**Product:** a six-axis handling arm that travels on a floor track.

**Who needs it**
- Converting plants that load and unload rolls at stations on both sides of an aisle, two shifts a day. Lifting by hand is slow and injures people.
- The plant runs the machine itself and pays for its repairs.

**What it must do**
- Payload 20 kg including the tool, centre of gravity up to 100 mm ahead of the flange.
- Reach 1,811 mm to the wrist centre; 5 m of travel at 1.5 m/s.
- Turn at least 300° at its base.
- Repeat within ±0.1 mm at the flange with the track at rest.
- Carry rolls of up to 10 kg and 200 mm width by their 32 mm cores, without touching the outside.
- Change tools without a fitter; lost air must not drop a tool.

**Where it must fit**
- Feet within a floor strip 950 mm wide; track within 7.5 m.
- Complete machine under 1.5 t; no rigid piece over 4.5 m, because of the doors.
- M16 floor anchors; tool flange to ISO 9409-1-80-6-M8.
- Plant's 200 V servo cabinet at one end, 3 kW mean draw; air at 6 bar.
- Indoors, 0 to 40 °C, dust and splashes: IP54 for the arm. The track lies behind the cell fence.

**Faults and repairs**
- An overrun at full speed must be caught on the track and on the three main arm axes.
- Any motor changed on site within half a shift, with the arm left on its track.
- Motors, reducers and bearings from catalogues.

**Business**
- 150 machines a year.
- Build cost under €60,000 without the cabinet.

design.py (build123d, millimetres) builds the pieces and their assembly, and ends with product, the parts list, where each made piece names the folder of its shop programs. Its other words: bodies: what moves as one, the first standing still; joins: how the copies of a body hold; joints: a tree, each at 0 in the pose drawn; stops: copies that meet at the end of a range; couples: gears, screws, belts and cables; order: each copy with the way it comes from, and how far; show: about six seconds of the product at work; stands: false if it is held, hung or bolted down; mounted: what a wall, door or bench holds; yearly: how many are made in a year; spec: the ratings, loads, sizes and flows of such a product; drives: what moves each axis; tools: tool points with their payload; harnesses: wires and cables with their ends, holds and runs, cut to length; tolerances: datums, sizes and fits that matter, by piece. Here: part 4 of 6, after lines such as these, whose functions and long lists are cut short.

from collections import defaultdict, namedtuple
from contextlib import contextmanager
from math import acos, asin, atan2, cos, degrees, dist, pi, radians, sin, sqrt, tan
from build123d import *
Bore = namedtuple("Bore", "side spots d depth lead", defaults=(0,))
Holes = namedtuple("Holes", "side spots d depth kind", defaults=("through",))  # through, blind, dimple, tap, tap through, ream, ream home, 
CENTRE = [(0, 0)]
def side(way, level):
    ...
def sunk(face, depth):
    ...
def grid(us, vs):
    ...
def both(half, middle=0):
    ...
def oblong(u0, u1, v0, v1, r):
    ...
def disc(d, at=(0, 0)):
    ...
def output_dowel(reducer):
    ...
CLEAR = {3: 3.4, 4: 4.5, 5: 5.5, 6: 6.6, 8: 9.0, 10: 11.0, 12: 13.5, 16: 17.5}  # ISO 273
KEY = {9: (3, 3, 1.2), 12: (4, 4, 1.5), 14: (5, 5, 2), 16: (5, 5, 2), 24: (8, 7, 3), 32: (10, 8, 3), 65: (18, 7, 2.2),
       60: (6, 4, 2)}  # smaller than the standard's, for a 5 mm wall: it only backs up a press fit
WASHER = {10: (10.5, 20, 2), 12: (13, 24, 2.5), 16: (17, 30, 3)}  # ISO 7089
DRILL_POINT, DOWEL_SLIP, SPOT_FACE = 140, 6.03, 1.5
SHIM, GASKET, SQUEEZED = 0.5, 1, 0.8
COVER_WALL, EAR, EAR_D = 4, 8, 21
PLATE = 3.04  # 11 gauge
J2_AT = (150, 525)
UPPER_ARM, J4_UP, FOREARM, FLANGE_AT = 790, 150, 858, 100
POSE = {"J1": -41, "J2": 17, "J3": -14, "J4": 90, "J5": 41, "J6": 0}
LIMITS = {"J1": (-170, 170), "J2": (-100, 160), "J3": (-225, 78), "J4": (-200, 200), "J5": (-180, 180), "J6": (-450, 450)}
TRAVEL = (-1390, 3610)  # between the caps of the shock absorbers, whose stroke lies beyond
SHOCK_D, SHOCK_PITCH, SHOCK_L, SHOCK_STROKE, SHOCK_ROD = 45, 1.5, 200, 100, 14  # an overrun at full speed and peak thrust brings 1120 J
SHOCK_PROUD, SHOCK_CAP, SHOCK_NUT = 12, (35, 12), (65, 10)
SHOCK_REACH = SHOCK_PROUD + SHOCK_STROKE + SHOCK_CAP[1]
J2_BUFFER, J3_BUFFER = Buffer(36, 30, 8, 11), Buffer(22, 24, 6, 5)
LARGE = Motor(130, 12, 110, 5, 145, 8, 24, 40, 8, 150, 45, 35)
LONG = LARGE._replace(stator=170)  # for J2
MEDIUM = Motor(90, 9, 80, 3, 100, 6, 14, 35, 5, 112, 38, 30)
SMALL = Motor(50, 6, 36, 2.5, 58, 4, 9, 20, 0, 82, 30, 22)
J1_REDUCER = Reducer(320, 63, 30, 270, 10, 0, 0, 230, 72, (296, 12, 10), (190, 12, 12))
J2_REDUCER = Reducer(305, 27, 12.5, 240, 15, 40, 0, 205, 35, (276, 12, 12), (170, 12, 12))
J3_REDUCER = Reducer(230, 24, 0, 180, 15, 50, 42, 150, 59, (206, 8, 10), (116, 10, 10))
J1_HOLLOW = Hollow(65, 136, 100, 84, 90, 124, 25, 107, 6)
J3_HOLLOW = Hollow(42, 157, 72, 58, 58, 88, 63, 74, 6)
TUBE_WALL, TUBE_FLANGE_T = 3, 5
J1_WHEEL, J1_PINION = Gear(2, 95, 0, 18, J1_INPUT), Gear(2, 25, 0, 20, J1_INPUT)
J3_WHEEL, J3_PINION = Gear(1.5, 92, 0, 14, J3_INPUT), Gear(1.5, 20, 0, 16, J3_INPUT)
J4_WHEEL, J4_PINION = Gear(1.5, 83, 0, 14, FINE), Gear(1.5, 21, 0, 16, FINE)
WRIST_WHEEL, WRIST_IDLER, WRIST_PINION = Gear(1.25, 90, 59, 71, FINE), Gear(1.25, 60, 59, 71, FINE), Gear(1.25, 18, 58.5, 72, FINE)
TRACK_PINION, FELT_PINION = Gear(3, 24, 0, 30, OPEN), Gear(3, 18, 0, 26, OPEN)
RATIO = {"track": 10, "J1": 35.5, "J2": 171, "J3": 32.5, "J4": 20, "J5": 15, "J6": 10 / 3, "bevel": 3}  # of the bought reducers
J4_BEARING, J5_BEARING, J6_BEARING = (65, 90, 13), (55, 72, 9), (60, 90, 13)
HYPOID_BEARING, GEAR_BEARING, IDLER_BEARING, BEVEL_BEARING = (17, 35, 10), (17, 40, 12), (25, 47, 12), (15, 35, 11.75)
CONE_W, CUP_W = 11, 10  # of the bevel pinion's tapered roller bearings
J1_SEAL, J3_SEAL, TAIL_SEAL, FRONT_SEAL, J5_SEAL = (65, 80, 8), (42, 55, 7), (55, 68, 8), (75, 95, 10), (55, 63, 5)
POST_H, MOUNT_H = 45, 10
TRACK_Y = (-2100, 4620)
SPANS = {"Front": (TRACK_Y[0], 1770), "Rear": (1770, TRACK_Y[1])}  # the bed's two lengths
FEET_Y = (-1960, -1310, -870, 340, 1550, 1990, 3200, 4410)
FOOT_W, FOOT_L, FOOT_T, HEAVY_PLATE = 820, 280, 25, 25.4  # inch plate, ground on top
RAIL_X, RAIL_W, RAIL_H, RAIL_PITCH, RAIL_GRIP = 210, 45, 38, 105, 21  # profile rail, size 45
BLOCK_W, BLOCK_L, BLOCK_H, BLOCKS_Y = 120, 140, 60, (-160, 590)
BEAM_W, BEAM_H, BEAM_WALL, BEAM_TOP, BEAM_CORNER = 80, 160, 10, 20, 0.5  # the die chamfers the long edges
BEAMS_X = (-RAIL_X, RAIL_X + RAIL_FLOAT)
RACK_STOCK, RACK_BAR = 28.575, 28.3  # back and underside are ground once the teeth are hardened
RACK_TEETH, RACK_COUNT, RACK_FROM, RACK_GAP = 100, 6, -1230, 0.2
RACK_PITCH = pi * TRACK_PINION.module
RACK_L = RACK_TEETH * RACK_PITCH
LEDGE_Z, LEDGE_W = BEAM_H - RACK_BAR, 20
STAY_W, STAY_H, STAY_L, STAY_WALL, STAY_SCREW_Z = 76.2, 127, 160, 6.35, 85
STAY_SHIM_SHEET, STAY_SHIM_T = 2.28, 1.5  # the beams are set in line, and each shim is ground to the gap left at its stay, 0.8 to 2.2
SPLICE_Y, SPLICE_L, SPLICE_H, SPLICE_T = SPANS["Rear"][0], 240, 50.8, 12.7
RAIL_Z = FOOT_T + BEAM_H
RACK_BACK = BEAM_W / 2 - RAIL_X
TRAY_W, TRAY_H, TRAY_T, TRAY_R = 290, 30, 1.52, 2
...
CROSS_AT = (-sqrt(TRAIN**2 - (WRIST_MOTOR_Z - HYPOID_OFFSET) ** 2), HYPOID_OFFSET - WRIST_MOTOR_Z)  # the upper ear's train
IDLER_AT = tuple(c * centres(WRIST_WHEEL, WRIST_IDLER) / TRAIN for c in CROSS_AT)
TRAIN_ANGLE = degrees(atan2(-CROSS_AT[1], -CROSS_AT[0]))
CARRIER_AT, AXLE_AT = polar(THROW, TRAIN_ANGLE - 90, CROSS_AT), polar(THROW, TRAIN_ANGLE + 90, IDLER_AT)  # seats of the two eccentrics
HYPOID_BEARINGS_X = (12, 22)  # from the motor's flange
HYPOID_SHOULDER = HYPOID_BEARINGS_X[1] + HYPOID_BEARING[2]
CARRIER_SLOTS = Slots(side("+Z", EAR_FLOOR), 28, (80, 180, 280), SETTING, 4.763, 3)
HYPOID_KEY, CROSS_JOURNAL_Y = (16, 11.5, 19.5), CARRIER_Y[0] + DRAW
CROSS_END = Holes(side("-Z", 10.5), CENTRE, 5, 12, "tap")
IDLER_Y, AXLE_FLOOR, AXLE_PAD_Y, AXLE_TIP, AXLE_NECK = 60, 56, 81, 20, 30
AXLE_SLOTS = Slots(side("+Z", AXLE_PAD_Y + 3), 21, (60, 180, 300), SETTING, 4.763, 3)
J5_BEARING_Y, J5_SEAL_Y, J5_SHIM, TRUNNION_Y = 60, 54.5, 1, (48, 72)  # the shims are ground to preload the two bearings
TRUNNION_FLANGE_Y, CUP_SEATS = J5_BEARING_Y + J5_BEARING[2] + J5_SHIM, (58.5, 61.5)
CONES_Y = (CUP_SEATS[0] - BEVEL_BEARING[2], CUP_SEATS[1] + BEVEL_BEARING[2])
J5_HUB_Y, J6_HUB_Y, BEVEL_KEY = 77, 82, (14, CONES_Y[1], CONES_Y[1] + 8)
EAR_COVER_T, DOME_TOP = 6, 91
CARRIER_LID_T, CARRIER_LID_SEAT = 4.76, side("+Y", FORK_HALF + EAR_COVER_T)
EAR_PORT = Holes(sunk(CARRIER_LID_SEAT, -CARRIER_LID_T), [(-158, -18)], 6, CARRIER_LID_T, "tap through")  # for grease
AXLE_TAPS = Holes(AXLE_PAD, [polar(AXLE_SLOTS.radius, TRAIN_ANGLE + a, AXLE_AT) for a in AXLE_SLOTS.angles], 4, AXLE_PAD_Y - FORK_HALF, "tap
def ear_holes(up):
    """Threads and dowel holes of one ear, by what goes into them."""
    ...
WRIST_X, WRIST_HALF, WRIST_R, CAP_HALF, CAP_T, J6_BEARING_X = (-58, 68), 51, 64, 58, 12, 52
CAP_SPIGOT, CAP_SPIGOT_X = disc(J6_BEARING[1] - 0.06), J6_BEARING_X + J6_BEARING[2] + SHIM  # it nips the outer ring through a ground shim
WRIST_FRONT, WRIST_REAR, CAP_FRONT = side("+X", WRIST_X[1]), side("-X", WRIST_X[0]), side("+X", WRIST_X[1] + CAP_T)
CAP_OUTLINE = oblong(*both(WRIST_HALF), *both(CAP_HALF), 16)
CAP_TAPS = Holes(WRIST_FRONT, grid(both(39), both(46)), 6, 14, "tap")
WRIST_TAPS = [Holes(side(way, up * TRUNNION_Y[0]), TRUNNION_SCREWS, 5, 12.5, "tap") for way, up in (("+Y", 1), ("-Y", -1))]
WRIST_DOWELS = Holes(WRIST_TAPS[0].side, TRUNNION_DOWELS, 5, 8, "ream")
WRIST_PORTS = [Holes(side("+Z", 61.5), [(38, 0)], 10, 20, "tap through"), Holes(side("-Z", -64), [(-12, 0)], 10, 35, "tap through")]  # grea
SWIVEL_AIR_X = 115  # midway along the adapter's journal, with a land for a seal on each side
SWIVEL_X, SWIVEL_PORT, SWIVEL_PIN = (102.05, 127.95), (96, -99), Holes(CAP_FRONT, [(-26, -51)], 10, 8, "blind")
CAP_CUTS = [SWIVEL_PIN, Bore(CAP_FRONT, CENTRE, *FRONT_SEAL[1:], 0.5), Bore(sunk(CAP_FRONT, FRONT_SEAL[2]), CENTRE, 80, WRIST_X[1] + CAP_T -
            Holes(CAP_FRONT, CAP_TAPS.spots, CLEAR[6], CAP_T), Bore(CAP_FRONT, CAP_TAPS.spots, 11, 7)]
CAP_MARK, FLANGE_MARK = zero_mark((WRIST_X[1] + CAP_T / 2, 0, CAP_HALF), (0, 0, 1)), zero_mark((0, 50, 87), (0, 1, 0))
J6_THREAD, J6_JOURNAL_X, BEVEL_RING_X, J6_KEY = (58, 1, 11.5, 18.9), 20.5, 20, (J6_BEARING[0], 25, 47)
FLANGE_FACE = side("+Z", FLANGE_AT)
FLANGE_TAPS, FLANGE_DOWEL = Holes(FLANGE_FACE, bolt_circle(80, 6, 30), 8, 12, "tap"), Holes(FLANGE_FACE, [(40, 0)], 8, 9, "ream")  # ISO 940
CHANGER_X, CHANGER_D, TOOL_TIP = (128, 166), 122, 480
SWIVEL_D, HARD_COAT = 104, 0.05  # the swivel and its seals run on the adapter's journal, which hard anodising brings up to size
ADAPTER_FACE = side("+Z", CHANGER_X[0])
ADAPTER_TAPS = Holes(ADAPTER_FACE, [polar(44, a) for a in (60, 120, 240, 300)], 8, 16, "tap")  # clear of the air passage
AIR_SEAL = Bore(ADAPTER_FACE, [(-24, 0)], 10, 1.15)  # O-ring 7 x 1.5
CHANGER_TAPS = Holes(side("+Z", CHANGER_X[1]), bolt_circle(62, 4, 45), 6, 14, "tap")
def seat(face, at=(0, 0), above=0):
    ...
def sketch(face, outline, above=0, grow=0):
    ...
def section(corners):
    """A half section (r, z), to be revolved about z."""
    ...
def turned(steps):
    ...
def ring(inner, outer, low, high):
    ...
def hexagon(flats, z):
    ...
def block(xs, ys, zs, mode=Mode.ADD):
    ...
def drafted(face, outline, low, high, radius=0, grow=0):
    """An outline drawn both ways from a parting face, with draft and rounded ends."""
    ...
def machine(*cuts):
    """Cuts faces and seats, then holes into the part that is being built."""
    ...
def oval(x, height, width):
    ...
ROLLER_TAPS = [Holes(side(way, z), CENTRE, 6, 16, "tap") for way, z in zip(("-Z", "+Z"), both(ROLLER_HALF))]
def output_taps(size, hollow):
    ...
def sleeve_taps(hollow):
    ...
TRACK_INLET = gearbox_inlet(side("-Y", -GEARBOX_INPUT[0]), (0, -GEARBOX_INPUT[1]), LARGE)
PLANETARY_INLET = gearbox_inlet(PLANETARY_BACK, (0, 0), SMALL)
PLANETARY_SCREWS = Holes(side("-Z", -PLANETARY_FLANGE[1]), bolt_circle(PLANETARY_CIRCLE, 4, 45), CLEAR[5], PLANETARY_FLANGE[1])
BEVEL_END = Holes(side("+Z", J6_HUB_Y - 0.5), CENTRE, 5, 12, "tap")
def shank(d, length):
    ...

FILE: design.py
def make_anchor():
    """What stands above the floor of a bonded M16 anchor: rod, washer and nut."""
    with BuildPart() as anchor:
        revolve(turned(([(16, -FOOT_T, 0), (30, 0, 3), (16, 3, 36)], [])), Axis.Z)
        extrude(hexagon(24, 3), 14)
    return anchor.part


def make_eyebolt():
    with BuildPart() as eye:  # DIN 580 M12
        revolve(section([*shank(12, 20), (15, 0), (15, 4), (9, 10), (0, 10)]), Axis.Z)
        with Locations((0, 0, 27)):
            Torus(21, 6, rotation=(90, 0, 0))
    return eye.part


def make_tie_post(height):
    with BuildPart() as post:
        revolve(section([*shank(6, 8 if height > MOUNT_H else 6), (0, 0)]), Axis.Z)
        extrude(hexagon(10, 0), height)
        block(both(2.6), both(8), (height - 5, height - 2.5), Mode.SUBTRACT)
    return post.part


def make_standoff():
    with BuildPart() as pillar:
        revolve(section([*shank(3, 4.5), (0, 0)]), Axis.Z)
        extrude(hexagon(5.5, 0), STANDOFF)
        revolve(ring(0, 3, STANDOFF - 7, STANDOFF), Axis.Z, mode=Mode.SUBTRACT)
    return pillar.part


def make_air_fitting():
    with BuildPart() as fitting:
        revolve(turned(([(10, -20, 0), (12, 0, 18)], [])), Axis.Z)
        extrude(hexagon(14, 0), 6)
        revolve(ring(0, 4, -20, 18), Axis.Z, mode=Mode.SUBTRACT)
    return fitting.part


def local(taps, at):
    return [(u - at[0], v - at[1]) for u, v in taps.spots]


def make_power_socket():
    w, h = POWER_CUTOUT[0] / 2, POWER_CUTOUT[1] / 2
    with BuildPart() as socket:
        extrude(sketch(side("+Z", 0), oblong(*both(POWER_FLANGE[0] / 2), *both(POWER_FLANGE[1] / 2), 4)), 4)
        extrude(sketch(side("+Z", -12), oblong(0.3 - w, w - 0.3, 0.3 - h, h - 0.3, 3)), 32)
        machine(Holes(side("+Z", 4), local(PANEL_POWER, POWER_AT), CLEAR[4], 4))
    return socket.part


def make_power_plug():
    w, h = POWER_CUTOUT[0] / 2, POWER_CUTOUT[1] / 2
    with BuildPart() as hood:
        add(drafted(side("+Z", 12), oblong(-w - 2, w + 2, -h - 3, h + 3, 6), 0, 46, 3))
        extrude(hexagon(38, 58), 8)
        revolve(ring(0, 35, 66, POWER_PLUG_END), Axis.Z)
        extrude(sketch(side("+Z", 12), oblong(0.3 - w, w - 0.3, 0.3 - h, h - 0.3, 3)), 8, mode=Mode.SUBTRACT)
    return hood.part


def make_signal_socket():
    with BuildPart() as socket:
        extrude(sketch(side("+Z", 0), oblong(*both(17.5), *both(17.5), 3)), 3)
        revolve(turned(([(22.6, -12, 3), (23, 3, 22)], [])), Axis.Z)
        machine(Holes(side("+Z", 3), local(PANEL_SIGNAL, SIGNAL_AT), CLEAR[3], 3))
    return socket.part


def make_signal_plug():
    with BuildPart() as plug:
        revolve(turned(([(27, 10, 32), (24, 32, 56), (19, 56, SIGNAL_PLUG_END)], [])), Axis.Z)
        revolve(ring(0, 23, 10, 22), Axis.Z, mode=Mode.SUBTRACT)
    return plug.part


LID_TAPS = Holes(side("+Z", 6), grid([0], both(37)), 4, 6, "tap through")

CELLS = grid(both(CELL_D / 2 + 0.5), both(CELL_D / 2 + 0.5))


def make_battery_box():
    with BuildPart() as case:
        extrude(sketch(side("+Z", 0), oblong(-33, 33, -43, 43, 5)), 6)
        extrude(sketch(side("-Z", 0), oblong(*both(BATTERY_BOX / 2), *both(BATTERY_BOX / 2), 5)), BATTERY_DEPTH - 8)
        machine(Bore(LID_TAPS.side, CELLS, CELL_D + 0.2, CELL_L), LID_TAPS, Holes(LID_TAPS.side, local(PANEL_BATTERY, BATTERY_AT), CLEAR[4], 6))
    return case.part


def make_battery_lid():
    with BuildPart() as lid:
        add(drafted(LID_TAPS.side, oblong(-32, 32, -32, 32, 6), 0, 5, 1.5))
        extrude(sketch(LID_TAPS.side, oblong(-7, 7, -43, 43, 4)), 3)
        machine(Holes(sunk(LID_TAPS.side, -3), LID_TAPS.spots, CLEAR[4], 3))
    return lid.part


def make_cell():
    with BuildPart() as cell:  # IEC R14
        revolve(turned(([(CELL_D, 0, CELL_L - 1.5), (7, CELL_L - 1.5, CELL_L)], [])), Axis.Z)
    return cell.part


def make_tool_changer():
    low, high = CHANGER_X
    with BuildPart() as changer:
        revolve(turned(([(31.97, low - 4, low), (CHANGER_D, low, low + 19), (CHANGER_D - 10, low + 19, low + 22), (CHANGER_D, low + 22, high)], [])), Axis.Z)
        for z, top in ((low + 12, 85), (high - 8, 76)):  # air ports; the rear one passes the fork at the limits of J5
            extrude(sketch(side("+X", 55), disc(13, (0, z))), top - 55)
        machine(Bore(CHANGER_TAPS.side, CENTRE, 40, 5), CHANGER_TAPS, Bore(CHANGER_TAPS.side, ADAPTER_TAPS.spots, 15, 27), Holes(CHANGER_TAPS.side, ADAPTER_TAPS.spots, CLEAR[8], high - low),
                Holes(side("-Z", low), AIR_SEAL.spots, 5, 6, "blind"))
    return changer.part


def make_air_swivel():
    """A sealed ring that stands still round the tool adapter, kept by a pin in the wrist cap."""
    face, cap = side("+X", SWIVEL_X[1]), WRIST_X[1] + CAP_T
    with BuildPart() as swivel:
        extrude(sketch(face, disc(CHANGER_D)), SWIVEL_X[0] - SWIVEL_X[1])
        extrude(sketch(face, disc(6, *SWIVEL_PIN.spots)), cap - 6 - SWIVEL_X[1])
        extrude(sketch(side("-Y", -55), disc(12, (SWIVEL_AIR_X, 0))), -SWIVEL_PORT[1] - 48)
        extrude(sketch(side("+X", SWIVEL_PORT[0]), disc(10, (SWIVEL_PORT[1], 0))), SWIVEL_AIR_X - SWIVEL_PORT[0])
        machine(Bore(face, CENTRE, SWIVEL_D + 0.06, 26), Bore(side("+X", SWIVEL_AIR_X + 2), CENTRE, 110, 4),
                Holes(side("+Y", 0), [(SWIVEL_AIR_X, 0)], 3.5, 3 - SWIVEL_PORT[1]), Holes(side("-X", SWIVEL_PORT[0]), [(SWIVEL_PORT[1], 0)], 4, SWIVEL_AIR_X - SWIVEL_PORT[0] + 2))
    return swivel.part


def make_hose_strap():
    _, height, width = FOREARM_OVAL
    with BuildPart() as strap:
        extrude(oval(-10, height + 3, width + 3), 20, dir=(1, 0, 0))
        extrude(oval(-10, height, width), 20, dir=(1, 0, 0), mode=Mode.SUBTRACT)
    return strap.part


def make_duct_strap():
    with BuildPart() as strap:
        for grow, mode in ((2, Mode.ADD), (0, Mode.SUBTRACT)):
            add(drafted(DUCT_FACE, DUCT_OUTLINE, 0, DUCT_DEPTH + grow, 5 + grow, grow), mode=mode)
            extrude(sketch(DUCT_FACE, DUCT_OUTLINE, grow=grow), -DUCT_PLATE_T - grow, mode=mode)
        extrude(sketch(DUCT_STRAP, disc(800)), 10, both=True, mode=Mode.INTERSECT)
    return strap.part


def make_arm_strap():
    with BuildPart() as strap:
        extrude(sketch(side("+Z", ARM_STRAP_Z), ARM_WAIST, grow=1.5), 8)
        extrude(sketch(side("+Z", ARM_STRAP_Z), ARM_WAIST), 8, mode=Mode.SUBTRACT)
    return strap.part


def make_wrist_cap():
    with BuildPart() as cap:
        extrude(sketch(WRIST_FRONT, CAP_OUTLINE), CAP_T)
        extrude(sketch(WRIST_FRONT, CAP_SPIGOT), CAP_SPIGOT_X - WRIST_X[1])
        machine(*CAP_CUTS, CAP_MARK)
    return cap.part


# ================================================================ where each copy goes, in the order of assembly
WORLD = Location()
BASE = Pos(0, 0, DECK + RISER_T + TRAY_T)
TURRET = BASE * Rot(0, 0, 180 + POSE["J1"])
ARM = TURRET * Pos(J2_AT[0], 0, J2_AT[1]) * Rot(0, POSE["J2"], 0)
ELBOW = ARM * Pos(0, 0, UPPER_ARM) * Rot(0, POSE["J3"], 0)
FORK = ELBOW * Pos(FOREARM, 0, J4_UP) * Rot(POSE["J4"], 0, 0)
WRIST = FORK * Rot(0, POSE["J5"], 0)
ALONG_X = seat(side("+X", 0))
TOOL = WRIST * ALONG_X * Rot(0, 0, POSE["J6"])
OVER, UP, DOWN = Rot(180, 0, 0), (0, 0, 1), (0, 0, -1)

PLACES, BODIES, JOINS, JOINTS, COUPLES, STEPS = defaultdict(list), defaultdict(list), [], [], [], [[]]


def point(place, at=(0, 0, 0)):
    return [round(c, 4) for c in (place * Pos(*at)).position]


def way(place, along=UP):
    return [round(c, 7) for c in (place * Pos(*along)).position - place.position]


def copy(piece, place, body):
    PLACES[piece].append(place)
    BODIES[body].append(f"{piece}-{len(PLACES[piece])}")
    return BODIES[body][-1]


def step(names, place, *moves):
    """Puts copies in. The moves lead from their place outward, in the frame given."""
    if len(moves) > 1:
        STEPS[-1].append({"put": names, "path": [way(place, move) for move in moves]})
    else:
        STEPS[-1].append({"put": names, "from": way(place, Vector(moves[0]).normalized()), "travel": Vector(moves[0]).length})
    return names[0]


def put(piece, places, body, *moves, join=None):
    places = places if isinstance(places, list) else [places]
    names = [copy(piece, place, body) for place in places]
    JOINS.extend([name, *join] for name in names if join)
    return step(names, places[0], *moves)


@contextmanager
def group(name, place, *moves):
    STEPS.append([])
    yield
    steps = STEPS.pop()
    STEPS[-1].append({"group": name, "steps": steps})
    step(["@" + name], place, *moves)


def screw(piece, frame, taps, grip, body, travel=None):
    """A copy in each thread, its head so far above the tapped face."""
    return put(piece, [frame * seat(taps.side, at, grip) for at in taps.spots], body, (0, 0, travel or int(piece.split("x")[-1]) + 2))


def screw_on_washers(piece, frame, taps, grip, body, travel):
    screw(f"Washer M{taps.d}", frame, taps, grip, body, travel)
    screw(piece, frame, taps, grip + WASHER[taps.d][2], body, travel)


def hinge(name, on, place, **more):
    JOINTS.append({"name": name, "type": "hinge", "on": on, "moves": name, "at": point(place), "axis": way(place), **more})


def axis(name, on, moves, place):
    JOINTS.append({"name": name, "type": "hinge", "on": on, "moves": moves, "at": point(place), "axis": way(place), "range": [end - POSE[name] for end in LIMITS[name]]})


def couple(follows, drive, ratio, follower, driver, unit=False):
    COUPLES.append({"follows": follows, "drive": drive, "ratio": ratio, "between": [follower, driver], **({"unit": True} if unit else {})})


def meshed(place, gear, other_place, other):
    """A gear's place, turned so that its teeth fall into those of the other."""
    def bearing_of(a, b):
        to = (a.inverse() * b).position
        return degrees(atan2(to.Y, to.X))

    same = Vector(way(place)).dot(Vector(way(other_place)))
    turn = bearing_of(place, other_place) + (180 + round(same) * bearing_of(other_place, place) * other.teeth) / gear.teeth
    return place * Rot(0, 0, turn % (360 / gear.teeth))


def bearing(kind, place, inner, outer, move):
    """inner and outer: the body of each ring, and the copy that it is pressed to."""
    names = [copy(f"{kind} {half} ring", place, body) for half, (body, _) in (("inner", inner), ("outer", outer))]
    JOINS.extend([name, seat_on, "press"] for name, (_, seat_on) in zip(names, (inner, outer)))
    step(names, place, (0, 0, move))


MOTORS, POSTS = {}, {}


def tie_post(name, frame, taps, body, *moves, number=0, piece="Tie post"):
    place = frame * seat(taps.side, taps.spots[number])
    POSTS[name] = (put(piece, place, body, *moves), frame)


def dowels(piece, frame, holes, sunk_by, body, into):
    return put(piece, [frame * seat(holes.side, at, -sunk_by) for at in holes.spots], body, (0, 0, int(piece.split("x")[-1]) + 5), join=(into, "press"))


def fit_key(piece, frame, size, body):
    shaft, low, _ = size
    _, height, above = KEY[shaft]
    put(piece, frame * Pos(shaft / 2 + above - height, 0, low), body, (20, 0, 0))


RINGS = {}


def ring_at(size, place, body, travel):
    """A spacer or shim: bore, diameter, thickness. Each is ground to suit, for a preload or a tooth contact."""
    name = "{} {}x{}x{:g}".format("Shim" if size[2] <= 1 else "Spacer", *size)
    RINGS[name] = size
    put(name, place, body, (0, 0, travel))


def motor(name, size, place, rotor, body):
    names = [copy(f"{size} motor {part}", place, body) for part in ("stator", "brake", "encoder")] + [copy(f"{size} motor rotor", rotor, f"{name} motor")]
    MOTORS[name] = (place, names, {"Track": LARGE, "Large": LARGE, "Long": LONG, "Medium": MEDIUM, "Small": SMALL}[size])
    hinge(f"{name} motor", body, place)
    return names


def end_screw(d, length, place, body):
    put(f"End washer M{d}", place, body, (0, 0, 20))
    put(f"Thread lock screw M{d}x{length}", place * Pos(0, 0, END_WASHERS[d][2]), body, (0, 0, length + 2))


def earth_screw(place, body, travel):
    put("Lock washer M6", place * Pos(0, 0, RING_TERMINAL), body, (0, 0, travel))
    put("Earth screw", place * Pos(0, 0, RING_TERMINAL + LOCK_WASHER[2]), body, (0, 0, travel))


END_WASHERS = {5: (5.3, 20, 1.5), 8: (8.4, 32, 2), 10: (10.5, 42, 3)}


def lay_track():
    feet = [Pos(0, y, 0) for y in FEET_Y]
    put("Foot", feet, "frame", (0, 0, 100))
    flanks = [foot * Rot(0, 0, turn) * Pos(abs(x) + BEAM_W / 2, 0, FOOT_T) for foot in feet for x, turn in zip(BEAMS_X, (180, 0))]
    put("Stay", [flank * Pos(STAY_SHIM_T, 0, 0) for flank in flanks], "frame", (0, 0, 100))
    JOINS.extend([f"Stay-{k + 1}", f"Foot-{k // 2 + 1}", "weld"] for k in range(2 * len(feet)))  # fillet welds
    put("Anchor", [foot * seat(FOOT_TOP, at) for foot in feet for at in FOOT_ANCHORS.spots], "frame", (0, 0, 40))
    jacks = [foot * Pos(*at) for foot in feet for at in FOOT_JACKS.spots]  # they stand on the floor and level the bed
    put("Nut M16", [jack * Pos(0, 0, FOOT_T) for jack in jacks], "frame", (0, 0, 20))
    put("Bolt M16x60", [jack * Pos(0, 0, JACK_L) for jack in jacks], "frame", (0, 0, 50))
    for hand, x in zip(("left", "right"), BEAMS_X):
        for length in SPANS:
            put(f"{length} {hand} beam", Pos(x, 0, FOOT_T), "frame", (0, 0, 200))
    put("Stay shim", flanks, "frame", (0, 0, 100))
    for hand, x, turn in zip(("left", "right"), BEAMS_X, (180, 0)):
        beam, (_, stays, taps, pins, *_) = Pos(x, 0, FOOT_T), beam_cuts(1 if x < 0 else -1)
        screw("Screw M12x25", beam, stays, STAY_WALL + STAY_SHIM_T, "frame", 110)
        put("Splice bar", beam * Pos(0, SPLICE_Y, STAY_SCREW_Z) * Rot(0, 0, turn) * Pos(BEAM_W / 2, 0, 0), "frame", (40, 0, 0))
        for length, span in SPANS.items():
            dowels("Dowel 12x30", beam, *within(span, [pins]), 30 - SPLICE_T, "frame", f"{length} {hand} beam-1")
        screw("Screw M12x30", beam, taps, SPLICE_T, "frame")
    bracket = Pos(-RAIL_X - BEAM_W / 2, BRACKET_Y) * Rot(0, 0, 180)
    put("Levelling bracket", bracket, "frame", (0, 0, 200))
    screw("Screw M12x25", bracket, BRACKET_SCREWS, 0, "frame", 80)
    screw("Nut M16", bracket, BRACKET_JACK, 0, "frame", 80)
    put("Bolt M16x100", bracket * Pos(*BRACKET_JACK.spots[0], 100), "frame", (0, 0, 130))
    put("Short tray", Pos(0, TRACK_Y[0] + 1, FOOT_T), "frame", (0, 0, 200))
    put("Long tray", [Pos(0, y, FOOT_T) * Rot(0, 0, 90 - 90 * hand) for y, hand in TRAYS_Y], "frame", (0, 0, 200))
    for length in SPANS:
        put(f"{length} chain guide", [Pos(x, 0, FOOT_T + TRAY_T) for x in GUIDES_X], "frame", (0, 0, 200))
    put("Screw M6x16", [Pos(x, y, FOOT_T + TRAY_T + GUIDE_WALL) for x, y in grid(GUIDES_X, GUIDE_SCREWS_Y)], "frame", (0, 0, 90))
    racks = [Pos(RACK_BACK, RACK_FROM + k * RACK_L, FOOT_T + LEDGE_Z) for k in range(RACK_COUNT)]
    put("Rack", racks, "frame", (0, 0, 60))
    put("Screw M8x45", [rack * seat(RACK_HOLES.side, at) for rack in racks for at in RACK_HOLES.spots], "frame", (0, 0, 50))
    for length, span in SPANS.items():
        dowels("Dowel 8x40", Pos(-RAIL_X, 0, FOOT_T), *within(span, [LEDGE_DOWELS]), 40 - RACK_BAR, "frame", f"{length} left beam-1")
    rails = [Pos(x, TRACK_Y[0], RAIL_Z) for x in both(RAIL_X)]
    put("Rail", rails, "frame", (0, 0, 60))
    put("Screw M12x40", [rail * Pos(0, y, RAIL_GRIP) for rail in rails for y in RAIL_SCREWS_Y], "frame", (0, 0, 60))
    put("Rail strip", rails, "frame", (0, 0, 20))
    JOINS.extend([f"Rail strip-{k}", f"Rail-{k}", "glue"] for k in (1, 2))  # self-adhesive steel tape
    put("Guide block", [Pos(x, y, RAIL_Z) for x, y in grid(both(RAIL_X), BLOCKS_Y)], "carriage", (0, TRACK_Y[0] - BLOCKS_Y[1] - BLOCK_L, 0))
    earth_screw(feet[0] * seat(FOOT_TOP, FOOT_EARTH), "frame", 30)
    stands = [Pos(CHAIN_X, y, FOOT_T + TRAY_T) for y in ROLLERS_Y]
    put("Roller stand", stands, "frame", (0, 0, 200))
    put("Screw M6x16", [stand * Pos(*at, STAND_T) for stand in stands for at in STAND_CUTS[0].spots], "frame", (0, 0, 200))
    put("Chain anchor", Pos(CHAIN_X, CHAIN_FIXED_Y, FOOT_T + TRAY_T), "frame", (0, 0, 200))
    put("Screw M6x16", [Pos(x, FEET_Y[4] + CHAIN_SCREWS_Y[0], FOOT_T + TRAY_T + 4) for x in CHAIN_SCREWS], "frame", (0, 0, 30))
    for number, stand in enumerate(stands, 1):
        roller = stand * seat(side("+X", 0), (0, ROLLER_Z))
        step([copy("Roller axle", roller, "frame"), copy("Roller shell", roller, f"chain roller {number}")], WORLD, (0, 0, 60))
        for taps in ROLLER_TAPS:
            screw("Thread lock button screw M6x16", roller, taps, STAND_T, "frame")
        hinge(f"chain roller {number}", "frame", roller)
    put("Energy chain", Pos(CHAIN_X, CHAIN_BEND_Y, CHAIN_Z + CHAIN_R), "frame", (0, 0, 250))
    park = Pos(0, PARK_Y, 0)
    put("Stand foot", park, "frame", (0, 0, 100))
    put("Stand post", park, "frame", (0, 0, 100), join=("Stand foot-1", "weld"))
    put("Tool shelf", park, "frame", (0, 0, 100), join=("Stand post-1", "weld"))
    put("Anchor", [park * seat(FOOT_TOP, at) for at in PARK_ANCHORS.spots], "frame", (0, 0, 40))
    JOINTS.append({"name": "track", "type": "slide", "on": "frame", "moves": "carriage", "at": [0, 0, DECK], "axis": [0, 1, 0], "range": list(TRAVEL)})


def on_rack(at, z, gear):
    """A pinion's place, turned so that it meshes with the rack."""
    return Pos(*at, z) * Rot(0, 0, 180 + (at[1] - RACK_FROM) / RACK_PITCH % 1 * 360 / gear.teeth)


def lay_carriage():
    deck = Pos(0, 0, DECK)
    rack_at = lambda y: f"Rack-{int((y - RACK_FROM) // RACK_L) + 1}"
    with group("carriage", WORLD, (0, 0, 200)):
        put("Carriage", deck, "carriage", (0, 0, 50))
        # The bare plate lies flat on the press's table for its dowels, so no press force goes through the guide blocks.
        dowels("Dowel 12x70", deck, CARRIAGE_PINS, CARRIAGE_PINS.depth, "carriage", "Carriage-1")
        put("Chain driver", Pos(CHAIN_X, CHAIN_MOVING_Y, DECK - CARRIAGE_T), "carriage", (0, 0, -50))
        screw("Screw M6x16", deck, CARRIAGE_CHAIN, DECK - CARRIAGE_T - CHAIN_Z - 2 * CHAIN_R - CHAIN_H / 2 - 0.2, "carriage")
        felt = on_rack(FELT_AT, RAIL_Z - FELT_PINION.high - 1, FELT_PINION)
        step([copy("Felt axle", felt, "carriage"), copy("Felt pinion", felt, "felt pinion")], WORLD, (0, 0, -60))
    hinge("felt pinion", "carriage", felt)
    couple("felt pinion", "track", 360 / (RACK_PITCH * FELT_PINION.teeth), "Felt pinion-1", rack_at(FELT_AT[1]))
    put("Screw M12x30", [deck * Pos(*at, -13) for at in CARRIAGE_BLOCKS], "carriage", (0, 0, 50))
    for y, length, facing in zip(STOPS_Y, SPANS, (side("+Y", STOP_L / 2), side("-Y", -STOP_L / 2))):
        stop = Pos(BEAMS_X[1] - BEAM_W / 2, y, FOOT_T + LEDGE_Z)
        shock = stop * seat(facing, STOP_SHOCK, SHOCK_PROUD)
        put("End stop", stop, "frame", (0, 0, 120))
        dowels("Dowel 12x80", stop, STOP_DOWELS, 80, "frame", f"{length} right beam-1")
        screw("Washer M10", stop, STOP_SCREWS, 0, "frame", 20)
        screw("Screw M10x80", stop, STOP_SCREWS, WASHER[10][2], "frame")
        step([copy("Shock absorber body", shock, "frame"), copy("Shock absorber rod", shock, "frame")], shock, (0, 0, SHOCK_L))  # the rod stands fully out
        for nut in (stop * seat(facing, STOP_SHOCK), stop * seat(facing, STOP_SHOCK, -STOP_L) * OVER):
            put("Shock absorber nut", nut, "frame", (0, 0, SHOCK_REACH + 6))
        screw("Locking screw", stop, STOP_LOCKS, STOP_SHOCK[1] + SHOCK_D / 2 + 10 - STOP_H, "frame", 20)
    case, pinion = Pos(*GEARBOX_AT, DECK) * OVER, on_rack(GEARBOX_AT, DECK - GEARBOX_DROP, TRACK_PINION)
    inlet = case * seat(TRACK_INLET[0].side, *TRACK_INLET[0].spots) * OVER * Rot(0, 0, 90)
    with group("track drive", WORLD, (0, 0, 200)):
        step([copy("Track gearbox", case, "carriage"), copy("Track gearbox output", pinion * Pos(0, 0, GEARBOX_DROP) * OVER, "track pinion"),
              copy("Track gearbox input", inlet, "track motor")], WORLD, (0, 0, 50))
        put("Track pinion", pinion, "track pinion", (0, 0, -50))
        end_screw(10, 20, pinion * OVER, "track pinion")
        step(motor("track", "Track", inlet, inlet, "carriage"), inlet, (0, 0, -60))
        screw("Screw M8x25", case, TRACK_INLET[-1], LARGE.flange, "carriage")
    for hand in (-1, 1):  # washers bridge the setting holes of the aluminium flange
        seats = [deck * Pos(x, y, GEARBOX_FLANGE[2]) for x, y in CARRIAGE_GEARBOX.spots if (x - GEARBOX_AT[0]) * hand > 0]
        put("Washer M10", seats, "carriage", (0, 0, 10), (60 * hand, 0, 0))
    screw("Screw M10x35", deck, CARRIAGE_GEARBOX, GEARBOX_FLANGE[2] + WASHER[10][2], "carriage")
    pusher, reach = deck * Pos(*PUSHER_AT), PUSHER[0] + PUSHER_GAP
    put("Pusher", pusher, "carriage", (0, 0, 200))
    screw("Screw M8x30", deck, CARRIAGE_PUSHER, PUSHER[2], "carriage")
    screw("Nut M6", pusher, PUSHER_TAP, 0, "carriage", 20)
    screw("Set screw M6x35", pusher, PUSHER_TAP, 35 - reach, "carriage")
    hinge("track pinion", "carriage", pinion)
    couple("track pinion", "track", 360 / (RACK_PITCH * TRACK_PINION.teeth), "Track pinion-1", rack_at(GEARBOX_AT[1]))
    couple("track motor", "track pinion", RATIO["track"], "Track gearbox input-1", "Track gearbox output-1", True)
    for number, name in enumerate(("carriage", "track motor")):
        tie_post(name, deck, CARRIAGE_TIE, "carriage", (0, 0, 30), number=number)
    put("Lubricator", deck * Pos(*GREASER_AT), "carriage", (0, 0, 30))
    risers = [Rot(0, 0, turn) * deck * Pos(RISER_X, 0) for turn in (0, 180)]
    put("Riser", risers, "carriage", (0, 0, 60))  # each slides down over its dowel
    put("Screw M12x40", [riser * seat(RISER_TOP, at, -14) for riser in risers for at in RISER_SCREWS], "carriage", (0, 0, 60))
    put("Plated screw M8x45", [riser * seat(RISER_TOP, at, -8) for riser in risers for at in RISER_CORNERS], "carriage", (0, 0, 60))


def reducer(name, size, case, output, case_body, output_body, inlet):
    """The three parts of a reducer, and the O-ring on its spigot."""
    step([copy(f"{name} reducer case", case, case_body), copy(f"{name} reducer output", output, output_body), copy(f"{name} reducer input", *inlet)], case, (0, 0, 50))
    put(f"{name} O ring", case * Pos(0, 0, -5), case_body, (0, 0, -90), join=(f"{name} reducer case-1", "press"))  # only stretched into its groove
    dowels("Dowel 8x20", output, output_dowel(size), 10, output_body, f"{name} reducer output-1")


def hollow_joint(name, size, hollow, case, output, case_body, output_body, wheel, pinion, pinion_place):
    gear = meshed(case * Pos(0, 0, -hollow.face) * OVER, wheel, pinion_place, pinion)
    sleeve = gear * OVER * Pos(0, 0, hollow.face)
    with group(f"{name} reducer", case, (0, 0, 160)):
        reducer(name, size, case, output, case_body, output_body, (sleeve, f"{name} centre gear"))
        put(f"{name} centre gear", gear, f"{name} centre gear", (0, 0, 30))
        screw("Screw M6x16", sleeve, sleeve_taps(hollow), 7, f"{name} centre gear")
    put(f"{name} cable tube", output * Pos(0, 0, size.out_z), output_body, (0, 0, 170))
    screw("Thread lock screw M5x12", output, output_taps(size, hollow)[1], TUBE_FLANGE_T, output_body)
    hinge(f"{name} centre gear", case_body, case)
    couple(f"{name} centre gear", name, RATIO[name] * (-1 if name == "J1" else 1), f"{name} reducer input-1", f"{name} reducer output-1", True)
    couple(f"{name} motor", f"{name} centre gear", -wheel.teeth / pinion.teeth, f"{name} pinion-1", f"{name} centre gear-1")


def geared_motor(name, kind, size, place, body, length):
    with group(f"{name} drive", place, (0, 0, -160)):
        step(motor(name, kind, place, place, body), place, (0, 0, -50))
        put(f"{name} pinion", place * Pos(0, 0, size.shaft_l) * OVER, f"{name} motor", (0, 0, -50))
        end_screw(size.end_screw, length, place * Pos(0, 0, size.shaft_l), f"{name} motor")

# Machined joints close on liquid gasket, which is no piece: motor flanges, reducer outputs, J4 housing and bush, duct plate and bush, trunnions, wrist cap, idler axles, carrier lids and all cast covers
def lay_shoulder():
    case, output = TURRET * seat(TURRET_UNDER) * Rot(0, 0, -J1_CASE_TURN), BASE * seat(TURRET_UNDER)
    drive = TURRET * seat(TURRET_SEAT, J1_MOTOR_AT) * OVER * Rot(0, 0, 90)
    put("Base floor", BASE, "carriage", (0, 0, 300))
    with group("pedestal", WORLD, (0, 0, 300)):
        put("Turret", TURRET, "turret", (0, 0, 50))
        screw("Grease plug M6x10", TURRET, J1_PORTS._replace(side=side("+Z", GEAR_ROOM_TOP)), 11, "turret", 300)
        screw("Grease plug M6x10", TURRET, J2_PORTS, 0, "turret")
        tie_post("turret", TURRET, TURRET_TIES._replace(side=TURRET_SEAT), "turret", (0, 0, 12), (-60, -110, 0), (0, 0, 100))
        screw("Air fitting", TURRET, TURRET_AIR, 0, "turret", 30)
        put("J1 seal", TURRET * Pos(0, 0, GEAR_ROOM_TOP + J1_SEAL[2]) * OVER, "turret", (0, 0, 70), join=("Turret-1", "press"))
        hollow_joint("J1", J1_REDUCER, J1_HOLLOW, case, output, "turret", "carriage", J1_WHEEL, J1_PINION, drive * Pos(0, 0, LARGE.shaft_l) * OVER)
        screw("Screw M10x50", TURRET, TURRET_CASE, J1_REDUCER.flange - J1_REDUCER.sunk, "turret", 90)
        with group("base", WORLD, (0, 0, -100)):
            put("Base", BASE, "carriage", (0, 0, 50))
            put("J1 stop pin", BASE * seat(BASE_TOP, *BASE_STOP.spots, -BASE_STOP.depth), "carriage", (0, 0, 70))
            screw("Thread lock set screw M6x16", BASE, BASE_STOP_LOCK, 16 - (STOP_BOSS_D - STOP_PIN_D) / 2, "carriage", 90)
            screw("Eyebolt", BASE, BASE_EYES, 0, "carriage", 80)
        screw("Screw M12x35", output, output_taps(J1_REDUCER, None)[0], BASE_SCREWS.depth - SPOT_FACE, "carriage")
        tie_post("base", BASE, BASE_TIE._replace(side=BASE_ROOF), "carriage", (0, 0, 150))
        earth_screw(BASE * seat(EARTH_SEAT, BASE_TIE.spots[1]), "carriage", 150)
    axis("J1", "carriage", "turret", TURRET * Pos(0, 0, TURRET_Z - 30))
    for hand in (-1, 1):
        seats = [BASE * Pos(x, y, BASE_FOOT) for x, y in BASE_BOLTS if y * hand > 0]
        put("Washer M16", seats, "carriage", (0, 0, 10), (0, 60 * hand, 0))
        put("Bolt M16x55", [place * Pos(0, 0, WASHER[16][2]) for place in seats], "carriage", (0, 0, 56), (0, 60 * hand, 0))
    geared_motor("J1", "Large", LARGE, drive, "turret", 20)
    screw("Thread lock screw M8x25", TURRET, J1_MOTOR_TAPS, LARGE.flange, "turret", 120)  # the innermost thread opens into the grease room, and its coat seals it

    case, output = TURRET * seat(DRUM_LEFT, J2_AT), ARM * seat(DRUM_LEFT)
    drive = TURRET * seat(DRUM_RIGHT, J2_AT) * OVER * Rot(0, 0, 90)
    with group("J2 reducer", case, (0, 0, 120)):
        reducer("J2", J2_REDUCER, case, output, "turret", "upper arm", (drive, "J2 motor"))
    screw("Screw M12x30", TURRET, DRUM_CASE, J2_REDUCER.flange - J2_REDUCER.sunk, "turret", 45)
    step(motor("J2", "Long", drive, drive, "turret"), drive, (0, 0, -60))
    screw("Thread lock screw M8x25", TURRET, J2_MOTOR_TAPS, LARGE.flange, "turret")
    couple("J2 motor", "J2", RATIO["J2"], "J2 reducer input-1", "J2 reducer output-1", True)
    for stop in J2_STOPS:
        screw("J2 buffer", TURRET, stop, 0, "turret", 20)
    put("Upper arm", ARM, "upper arm", (0, 250, 0))
    screw_on_washers("Screw M12x40", output, output_taps(J2_REDUCER, None)[0], HUB_SCREWS.depth - SPOT_FACE, "upper arm", 110)
    screw("Grease plug M10x10", ARM, HUB_PORT, 0, "upper arm", 110)
    screw("Air fitting", ARM, ARM_AIR, 0, "upper arm", 30)
    put("Grommet", ARM * Pos(0, CONDUIT_Y, ARM_BULKHEAD), "upper arm", (0, 0, -15), (0, 12, -45), (0, 100, 0), join=("Upper arm-1", "snap"))
    with group("conduit", ARM, (0, 0, -20), (0, 4, -20), (0, 120, 0)):
        put("Shoulder conduit", ARM, "upper arm", (0, 0, 50))
        put("Conduit foot", ARM, "upper arm", (0, -20, 0), join=("Shoulder conduit-1", "weld"))
    screw("Thread lock screw M6x12", ARM, CONDUIT_TAPS, PLATE, "upper arm", 110)
    put("End bush", ARM * Pos(0, CONDUIT_Y, CONDUIT_ENDS[1]), "upper arm", (0, 0, 35), (0, 120, 0), join=("Shoulder conduit-1", "press"))
    put("V ring", ARM * seat(side("+Y", BUSH_Y[0] - V_RING_W)), "upper arm", (0, 0, 20), join=("Shoulder conduit-1", "press"))
    # The free tail of the harness, for J3 to J6, is drawn through the plate's window as the plate goes on.
    # It is tied there, and only then fed through bush and conduit into the upper arm, one plug at a time.
    with group("duct plate", TURRET, (0, 60, 0)):
        put("Duct plate", TURRET, "turret", (0, 60, 0))
        put("Duct bush", TURRET * seat(side("+Y", 0), J2_AT), "turret", (0, 0, -20))
        screw("Thread lock button screw M4x12", TURRET, BUSH_TAPS, BUSH_FLANGE_T, "turret")
    screw("Button screw M6x16", TURRET, SPOUT_TAPS, DUCT_PLATE_T, "turret")
    tie_post("duct", TURRET, DUCT_TIE, "turret", (0, 0, 20), piece="Tie mount")
    tie_post("upper arm", ARM, ARM_TIE, "upper arm", (0, 0, 110), piece="Tie mount")
    axis("J2", "turret", "upper arm", case)


def lay_elbow():
    case, output = ELBOW * seat(ELBOW_LEFT) * Rot(0, 0, -J3_CASE_TURN), ARM * seat(ELBOW_LEFT, J3_AT)
    drive = ELBOW * seat(J3_SEAT, J3_MOTOR_AT) * OVER
    shaft, still = FORK * Pos(-FOREARM, 0, 0) * ALONG_X, ELBOW * seat(side("+X", 0), J4_AT)
    wheel, gearbox = shaft * Pos(0, 0, J4_WHEEL_X), ELBOW * seat(side("+X", BULKHEAD[0] - J4_BUSH_FLANGE[1]), J4_MOTOR_AT)
    pinion = meshed(gearbox * Pos(0, 0, PLANETARY_SHAFT[1] + 0.5) * OVER, J4_PINION, wheel, J4_WHEEL)
    inlet = gearbox * Pos(0, 0, -PLANETARY_L) * Rot(0, 0, J4_MOTOR_TURN)
    with group("elbow", ELBOW, (0, -200, 0)):
        put("Elbow", ELBOW, "elbow", (0, 0, 50))
        screw("Grease plug M6x10", ELBOW, J3_PORTS, 0, "elbow", 90)
        put("J3 seal", ELBOW * seat(J3_SEAT, above=-2) * OVER, "elbow", (0, 0, -90), join=("Elbow-1", "press"))
        hollow_joint("J3", J3_REDUCER, J3_HOLLOW, case, output, "elbow", "upper arm", J3_WHEEL, J3_PINION, drive * Pos(0, 0, MEDIUM.shaft_l) * OVER)
        screw("Screw M10x45", ELBOW, ELBOW_CASE._replace(spots=ELBOW_CASE.spots[1:-1]), J3_REDUCER.flange, "elbow")
        stop = case * Pos(0, 0, J3_REDUCER.flange)
        put("J3 stop", stop, "elbow", (0, 0, 60))
        screw("Countersunk screw M10x50", stop, J3_STOP_SCREWS, 0, "elbow")
        for taps in J3_STOP_TAPS:
            screw("J3 buffer", stop, taps, 0, "elbow", J3_BUFFER.stud_l + 1)
        put("Tail seal", still * Pos(0, 0, BULKHEAD[1] - TAIL_SEAL[2]), "elbow", (0, 0, 50), join=("Elbow-1", "press"))
        dowels("Dowel 6x16", ELBOW, NOSE_DOWELS, 8, "elbow", "Elbow-1")
        with group("J4 spindle", ELBOW, (80, 0, 0)):
            put("J4 housing", ELBOW, "elbow", (0, 0, 50))
            seats, (rear, front) = (("forearm", "J4 shaft-1"), ("elbow", "J4 housing-1")), J4_BEARINGS_X
            bearing("J4 bearing", shaft * Pos(0, 0, rear), *seats, -40)
            ring_at((65, 72, front - rear - J4_BEARING[2]), shaft * Pos(0, 0, rear + J4_BEARING[2]), "forearm", 80)
            bearing("J4 bearing", shaft * Pos(0, 0, front), *seats, 40)
            put("Front seal", still * Pos(0, 0, NOSE_END - 1) * OVER, "elbow", (0, 0, -30), join=("J4 housing-1", "press"))
            put("J4 shaft", shaft, "forearm", (0, 0, 160))
            ring_at((65, 72, 2), shaft * Pos(0, 0, rear - 2), "forearm", -60)
            fit_key("Key 18x7x16", shaft, J4_KEY, "forearm")
            put("J4 gear", wheel, "forearm", (0, 0, -60), join=("J4 shaft-1", "press"))
            put("Locknut", wheel * OVER, "forearm", (0, 0, 40))
        screw("Screw M8x30", ELBOW, NOSE_TAPS, NOSE_T, "elbow")
        with group("J4 drive", ELBOW, (-56, 0, 0), (0, 10, 0), (-60, 0, 110)):
            step([copy("J4 gearbox", gearbox, "elbow"), copy("J4 gearbox output", pinion * OVER * Pos(0, 0, -PLANETARY_SHAFT[1] - 0.5), "J4 pinion"),
                  copy("J4 gearbox input", inlet, "J4 motor")], gearbox, (0, 0, 50))
            put("J4 pinion", pinion, "J4 pinion", (0, 0, -40))  # it slides on over the key, and the end screw clamps it to the shaft's shoulder
            end_screw(5, 12, pinion * OVER, "J4 pinion")
            step(motor("J4", "Small", inlet, inlet, "elbow"), inlet, (0, 0, -40))
            screw("Screw M4x12", gearbox, PLANETARY_INLET[-1], SMALL.flange, "elbow")
            put("J4 bush", gearbox * Pos(0, J4_THROW), "elbow", (0, 0, 60))
        # Under the hood the bush is turned to close the mesh at the wheel's tightest tooth; the gearbox's screws then clamp its flange.
        screw("Thread lock screw M5x25", gearbox, PLANETARY_SCREWS, 0, "elbow")
        put("Air fitting", ELBOW * seat(ELBOW_FACE, *NOSE_AIR.spots, NOSE_T), "elbow", (0, 0, 30))
        put("Grease plug M10x10", ELBOW * seat(ELBOW_FACE, *NOSE_PLUG.spots, NOSE_T), "elbow", (0, 0, 20))
        put("Grease plug M10x10", ELBOW * seat(J4_FLOOR, *J4_PORT.spots, -J4_PORT.depth) * OVER, "elbow", (0, 0, 20))
    screw_on_washers("Screw M10x35", output, output_taps(J3_REDUCER, None)[0], HEAD_SCREWS.depth - SPOT_FACE, "upper arm", 100)
    for number, name in enumerate(("J3 outlet", "elbow")):
        tie_post(name, ELBOW, ELBOW_TIE, "elbow", (0, 0, 90), number=number)
    geared_motor("J3", "Medium", MEDIUM, drive, "elbow", 12)
    screw("Screw M6x20", ELBOW, J3_MOTOR_TAPS, MEDIUM.flange, "elbow", 90)
    axis("J3", "upper arm", "elbow", case)
    axis("J4", "elbow", "forearm", still * Pos(0, 0, sum(J4_BEARINGS_X) / 2))
    hinge("J4 pinion", "elbow", gearbox)
    couple("J4 pinion", "J4", -J4_WHEEL.teeth / J4_PINION.teeth, "J4 pinion-1", "J4 gear-1")
    couple("J4 motor", "J4 pinion", RATIO["J4"], "J4 gearbox input-1", "J4 gearbox output-1", True)


def lay_ear(name, number, ear, wheel, wheel_body):
    """The motor, hypoid pair, pinion shaft and idler that drive the wheel in one ear of the fork.
    With the cover on, the idler's axle is turned to close its mesh with the wheel, and locked. The carrier then closes the pinion's mesh
    with the idler, and is locked through the cover's window. The hypoid pinion is shimmed last, to the ring as it then stands."""
    outward, holes = side("+Y", 0), ear_holes(1)
    idler = meshed(ear * seat(outward, IDLER_AT), WRIST_IDLER, wheel, WRIST_WHEEL)
    cross = meshed(ear * seat(outward, CROSS_AT), WRIST_PINION, idler, WRIST_IDLER)
    carrier, axle = (ear * seat(outward, at) * Rot(0, 0, -TRAIN_ANGLE) for at in (CROSS_AT, AXLE_AT))
    drive, body = ear * seat(FORK_BACK, (0, -WRIST_MOTOR_Z)) * OVER * Rot(0, 0, 180), f"{name} pinion shaft"
    put("Carrier shim", carrier, "forearm", (0, 0, 30))  # sets the depth of the hypoid mesh
    with group(f"{name} pinion shaft", cross, (0, 0, 80)):
        put("Bearing carrier", carrier, "forearm", (0, 0, 20))
        seats = (body, f"Pinion shaft-{number}"), ("forearm", f"Bearing carrier-{number}")
        bearing("Gear bearing", cross * Pos(0, 0, CARRIER_Y[1] - GEAR_BEARING[2]), *seats, 20)
        ring_at((17, 23, WRIST_PINION.low - CARRIER_Y[1]), cross * Pos(0, 0, CARRIER_Y[1]), body, 20)
        put("Pinion shaft", cross, body, (0, 0, 60))
        ring_at((17, 23, 10), cross * Pos(0, 0, CARRIER_Y[0] + GEAR_BEARING[2]), body, -40)
        bearing("Gear bearing", cross * Pos(0, 0, CARRIER_Y[0]), *seats, -30)
        fit_key("Key 5x5x8", cross, HYPOID_KEY, body)
        put(f"{name} hypoid ring", cross, body, (0, 0, -30), join=(f"Pinion shaft-{number}", "press"))
        end_screw(5, 12, cross * seat(CROSS_END.side, above=0.5), body)
    with group(f"{name} idler", idler, (0, 0, 30)):
        put("Idler gear", idler, f"{name} idler", (0, 0, 20))
        bearing("Idler bearing", idler * Pos(0, 0, IDLER_Y), ("forearm", f"Idler axle-{number}"), (f"{name} idler", f"Idler gear-{number}"), 20)
    dowels("Dowel 5x12", ear, holes["dowels"], 6.5, "forearm", "Fork-1")
    put("Gear cover", ear, "forearm", (0, 40, 0))
    screw("Screw M4x12", ear, holes["cover"], EAR_COVER_T, "forearm")
    put("Idler axle", axle, "forearm", (0, 0, 30))
    screw("Thread lock button screw M4x10", ear, AXLE_TAPS, AXLE_SLOTS.depth, "forearm")
    screw("Thread lock screw M4x12", ear, holes["carrier"], CARRIER_SLOTS.depth + SHIM, "forearm", 30)
    with group(f"{name} hypoid pinion", drive, (0, 0, -60)):
        pinion = put(f"{name} hypoid pinion", drive, f"{name} motor", (0, 0, 30))
        ring_at((17, 22, SHIM), drive * Pos(0, 0, HYPOID_SHOULDER), f"{name} motor", -40)
        for x in HYPOID_BEARINGS_X[::-1]:
            bearing("Hypoid bearing", drive * Pos(0, 0, x), (f"{name} motor", pinion), ("forearm", "Fork-1"), -40)
        ring_at((17, 22, SHIM), drive * Pos(0, 0, HYPOID_BEARINGS_X[0] - SHIM), f"{name} motor", -20)
        put("Pinion nut", drive * Pos(0, 0, HYPOID_BEARINGS_X[0] - SHIM) * OVER, f"{name} motor", (0, 0, 20))
    ring_at((31, 35, HYPOID_BEARINGS_X[0] - SMALL.pilot_h), drive * Pos(0, 0, SMALL.pilot_h), "forearm", -20)  # through it the motor's pilot clamps the outer rings
    step(motor(name, "Small", drive, drive, "forearm"), drive, (0, 0, -50))
    screw("Screw M4x12", ear, holes["motor"], SMALL.flange, "forearm")
    put("Carrier lid", ear, "forearm", (0, 30, 0))
    screw("Screw M4x20", ear, holes["lid"], EAR_COVER_T + CARRIER_LID_T, "forearm")
    for port in ("hypoid port", "outlet"):
        screw("Grease plug M6x10", ear, holes[port], -0.5, "forearm")
    hinge(f"{name} idler", "forearm", idler * Pos(0, 0, 65))
    hinge(body, "forearm", cross * Pos(0, 0, 40))
    couple(f"{name} idler", wheel_body, -WRIST_WHEEL.teeth / WRIST_IDLER.teeth, f"Idler gear-{number}", f"{name} gear-1")
    couple(body, f"{name} idler", -WRIST_IDLER.teeth / WRIST_PINION.teeth, f"Pinion shaft-{number}", f"Idler gear-{number}")
    couple(f"{name} motor", body, RATIO[name], f"{name} hypoid pinion-1", f"{name} hypoid ring-1", True)


def lay_trunnion(place):
    """It stands on its flange under the press and takes its shim and bearing. A sleeve on the outer ring then presses them into the fork."""
    trunnion = put("Trunnion", place, "wrist", (0, 0, 20))
    ring_at((55, 60, J5_SHIM), place * Pos(0, 0, TRUNNION_FLANGE_Y - J5_SHIM), "wrist", -30)
    bearing("J5 bearing", place * Pos(0, 0, J5_BEARING_Y), ("wrist", trunnion), ("forearm", "Fork-1"), -30)


def lay_wrist():
    upper, lower = (WRIST * turn * seat(side("+Y", 0)) for turn in (WORLD, OVER))
    still = WRIST * ALONG_X
    put("Forearm", FORK, "forearm", (100, 0, 0))
    screw("Screw M6x30", FORK * Pos(-FOREARM, 0, 0) * ALONG_X, J4_TAPS, COLLAR_T, "forearm")
    tie_post("forearm", FORK, FOREARM_TIE, "forearm", (0, 0, 100), piece="Tie mount")
    with group("wrist", FORK, (250, 0, 0)):
        put("Fork", FORK, "forearm", (0, 0, 50))
        dowels("Dowel 6x16", FORK, FORK_DOWELS, 9, "forearm", "Fork-1")
        put("Wrist housing", WRIST, "wrist", (200, 0, 0))
        for place in (upper, lower):
            put("J5 seal", place * Pos(0, 0, J5_SEAL_Y), "forearm", (0, 0, 40), join=("Fork-1", "press"))
        with group("J5 trunnion", upper, (0, 0, 40)):
            lay_trunnion(upper)
        put("J5 gear", upper, "wrist", (0, 0, 30))
        dowels("Dowel 5x36", WRIST, WRIST_DOWELS, 7, "wrist", "Wrist housing-1")
        screw("Thread lock screw M5x40", WRIST, WRIST_TAPS[0], J5_HUB_Y - TRUNNION_Y[0], "wrist")
        with group("J6 pinion", lower, (0, 0, 60)):
            seats = ("J6 bevel shaft", "Bevel pinion-1"), ("wrist", "Trunnion-2")
            lay_trunnion(lower)
            bearing("Bevel bearing", lower * Pos(0, 0, CONES_Y[0]), *seats, -20)
            ring_at((15, 21, SHIM), lower * Pos(0, 0, CONES_Y[0] - SHIM), "J6 bevel shaft", -20)
            put("Bevel pinion", lower, "J6 bevel shaft", (0, 0, -50))
            ring_at((15, 20, CONES_Y[1] - CONES_Y[0] - 2 * CONE_W), lower * Pos(0, 0, CONES_Y[0] + CONE_W), "J6 bevel shaft", 30)
            bearing("Bevel bearing", lower * Pos(0, 0, CONES_Y[1]) * OVER, *seats, -30)
            fit_key("Key 5x5x8", lower, BEVEL_KEY, "J6 bevel shaft")
        screw("Thread lock button screw M5x35", WRIST, WRIST_TAPS[1], TRUNNION_Y[1] - TRUNNION_Y[0], "wrist")
        put("J6 gear", lower, "J6 bevel shaft", (0, 0, 40), join=("Bevel pinion-1", "press"))
        put("End washer M5", lower * Pos(0, 0, J6_HUB_Y), "J6 bevel shaft", (0, 0, 20))
        screw("Thread lock button screw M5x12", lower, BEVEL_END, 0.5 + END_WASHERS[5][2], "J6 bevel shaft")
        axis("J5", "forearm", "wrist", upper)
        axis("J6", "wrist", "flange", still * Pos(0, 0, 58))
        hinge("J6 bevel shaft", "forearm", lower * Pos(0, 0, 58))
        couple("J6 bevel shaft", "J6", -RATIO["bevel"], "Bevel pinion-1", "Bevel ring-1", True)
        lay_ear("J5", 1, FORK, upper, "J5")
        lay_ear("J6", 2, FORK * OVER, lower, "J6 bevel shaft")
        put("Tail seal", still * Pos(0, 0, WRIST_X[0] + 12 - TAIL_SEAL[2]), "wrist", (0, 0, -16), (0, -150, 0), join=("Wrist housing-1", "press"))
        with group("J6 spindle", TOOL, (0, 0, 140)):
            put("Tool flange", TOOL, "flange", (0, 0, 20))
            with group("wrist cap", TOOL, (0, 0, -150)):
                put("Wrist cap", WRIST, "wrist", (20, 0, 0))
                put("Front seal", WRIST * seat(CAP_FRONT) * OVER, "wrist", (0, 0, -30), join=("Wrist cap-1", "press"))
            ring_at((81, 90, SHIM), still * Pos(0, 0, CAP_SPIGOT_X - SHIM), "wrist", -130)
            bearing("J6 bearing", TOOL * Pos(0, 0, J6_BEARING_X), ("flange", "Tool flange-1"), ("wrist", "Wrist housing-1"), -130)
            fit_key("Key 6x4x22", TOOL, J6_KEY, "flange")
            put("Bevel ring", TOOL, "flange", (0, 0, -120), join=("Tool flange-1", "press"))
            put("Ring nut", TOOL, "flange", (0, 0, -80))  # on thread lock
        screw("Screw M6x16", WRIST, CAP_TAPS, CAP_T - 7, "wrist", 60)
        for port in WRIST_PORTS:
            screw("Grease plug M10x10", WRIST, port, -1, "wrist", 20)
    for hand in (-1, 1):
        put("Screw M8x30", [FORK * seat(FORK_BACK, at, END_FLANGE_T) for at in FORK_TAPS.spots if at[0] * hand > 0], "forearm", (0, 0, 32), (60 * hand, 0, 0))


def lay_tool():
    put("Dowel 8x35", TOOL * seat(FLANGE_FACE, *FLANGE_DOWEL.spots, -FLANGE_DOWEL.depth), "flange", (0, 0, 30), join=("Tool flange-1", "press"))
    put("Tool adapter", TOOL, "flange", (0, 0, 40))
    screw("Screw M8x25", TOOL, FLANGE_TAPS, 15, "flange", 45)
    put("Air swivel", WRIST, "air swivel", (60, 0, 0))
    hinge("air swivel", "wrist", TOOL * Pos(0, 0, 110), range=[-2, 2], holds_by="load")  # the play of its torque pin
    put("Air O ring", TOOL * seat(ADAPTER_FACE, *AIR_SEAL.spots, -AIR_SEAL.depth / 2), "flange", (0, 0, 10))
    put("Tool changer", TOOL, "flange", (0, 0, 40))
    screw("Screw M8x25", TOOL, ADAPTER_TAPS, 11, "flange", 55)  # they hold the master plate alone
    put("Mandrel holder", TOOL, "flange", (0, 0, 40))
    put("Mandrel", TOOL, "flange", (0, 0, 80), join=("Mandrel holder-1", "glue"))  # retaining compound
    screw("Screw M6x20", TOOL, CHANGER_TAPS, 10, "flange")
    top, bottom = (FORK * Pos(CLAMP_X, 0, 0) * Rot(turn, 0, 0) for turn in (-90, 90))
    for half in (top, bottom):
        put("Clamp half", half, "forearm", (0, 0, 80), join=("Forearm-1", "clamp"))
    for half in (top, bottom):
        screw("Screw M6x25", half, CLAMP_SCREWS, -SPOT_FACE, "forearm", 60)
    tie_post("clamp", top, CLAMP_TIE, "forearm", (0, 0, 20), piece="Tie mount")
    screw("Grease plug M6x10", FORK, EAR_PORT, 0, "forearm")
    tie_post("fork", FORK * OVER, EAR_PORT, "forearm", (0, 0, 20), piece="Tie mount")


PANEL = BASE * seat(PANEL_OUT)
BOARD = BASE * seat(PANEL_IN, BOARD_AT, STANDOFF)

def lay_covers():
    power, signal, battery = (PANEL * Pos(*at) for at in (POWER_AT, SIGNAL_AT, BATTERY_AT))
    for piece, frame, face, body in (("Panel gasket", BASE, BASE_BACK, "carriage"), ("Hatch gasket", ARM, HATCH_FACE, "upper arm"),
                                     ("Head gasket", ARM, HEAD_OUT, "upper arm"), ("Forearm gasket", FORK, SERVICE_FACE, "forearm")):
        put(piece, frame, body, tuple(face.out * 20))
    with group("connector plate", BASE, (120, 0, 0)):
        put("Connector plate", BASE, "carriage", (50, 0, 0))
        for piece, place, taps, grip, fastener in (("Power socket", power, PANEL_POWER, 4, "Button screw M4x8"), ("Signal socket", signal, PANEL_SIGNAL, 3, "Screw M3x6"),
                                                   ("Battery box", battery, PANEL_BATTERY, 6, "Button screw M4x10")):
            put(piece, place, "carriage", (0, 0, 70))
            screw(fastener, BASE, taps, grip, "carriage")
        put("Air fitting", PANEL * Pos(*AIR_AT), "carriage", (0, 0, 30))
        put("Thin nut M10", BASE * seat(PANEL_IN, AIR_AT), "carriage", (0, 0, 30))
        put("Standoff", [BOARD * Pos(*at, -STANDOFF) for at in BOARD_HOLES], "carriage", (0, 0, 20))
        put("Encoder board", BOARD, "carriage", (0, 0, 60))
        put("Screw M3x6", [BOARD * Pos(*at, BOARD_T) for at in BOARD_HOLES], "carriage", (0, 0, 20))
    screw("Button screw M5x12", BASE, PANEL_TAPS, SQUEEZED + PANEL_T, "carriage")
    put("Cell", [battery * Pos(*at, 6 - CELL_L) for at in CELLS], "carriage", (0, 0, 60))
    put("Battery lid", battery, "carriage", (0, 0, 20))
    screw("Button screw M4x8", battery, LID_TAPS, 3, "carriage")
    put("Power plug", power, "carriage", (0, 0, 30))
    put("Signal plug", signal, "carriage", (0, 0, 30))
    for piece, frame, taps, grip, fastener, body, lift in (
            ("J2 cover", TURRET, J2_COVER_TAPS, EAR, "Screw M6x16", "turret", 260), ("J1 cover", TURRET, J1_COVER_TAPS, EAR, "Screw M6x16", "turret", 320),
            ("Arm hatch", ARM, HATCH_TAPS, SQUEEZED + PLATE, "Button screw M5x12", "upper arm", 40), ("Arm head cover", ARM, HEAD_TAPS, SQUEEZED + PLATE, "Button screw M5x12", "upper arm", 40),
            ("Duct cover", TURRET, DUCT_TAPS, DUCT_GRIP, "Screw M5x30", "turret", 70), ("J3 cover", ELBOW, J3_COVER_TAPS, EAR, "Screw M6x16", "elbow", 150),
            ("Elbow hood", ELBOW, HOOD_TAPS, EAR, "Button screw M6x16", "elbow", 150), ("Forearm cover", FORK, SERVICE_TAPS, SQUEEZED + PLATE, "Button screw M5x12", "forearm", 40)):
        put(piece, frame, body, tuple(taps.side.out * lift))
        screw(fastener, frame, taps, grip, body, 60 if piece == "Duct cover" else None)
    screw("Thread lock button screw M5x6", TURRET, DUCT_PLUGS, 0, "turret")
    for piece, place, body, core in (("Duct strap", TURRET, "turret", "Duct cover-1"), ("Arm strap", ARM, "upper arm", "Upper arm-1"), ("Hose strap", FORK * Pos(STRAP_X, 0, 0), "forearm", "Forearm-1")):
        STEPS[-1].append({"put": [copy(piece, place, body)], "in_place": "wound"})
        JOINS.append([f"{piece}-1", core, "tie"])
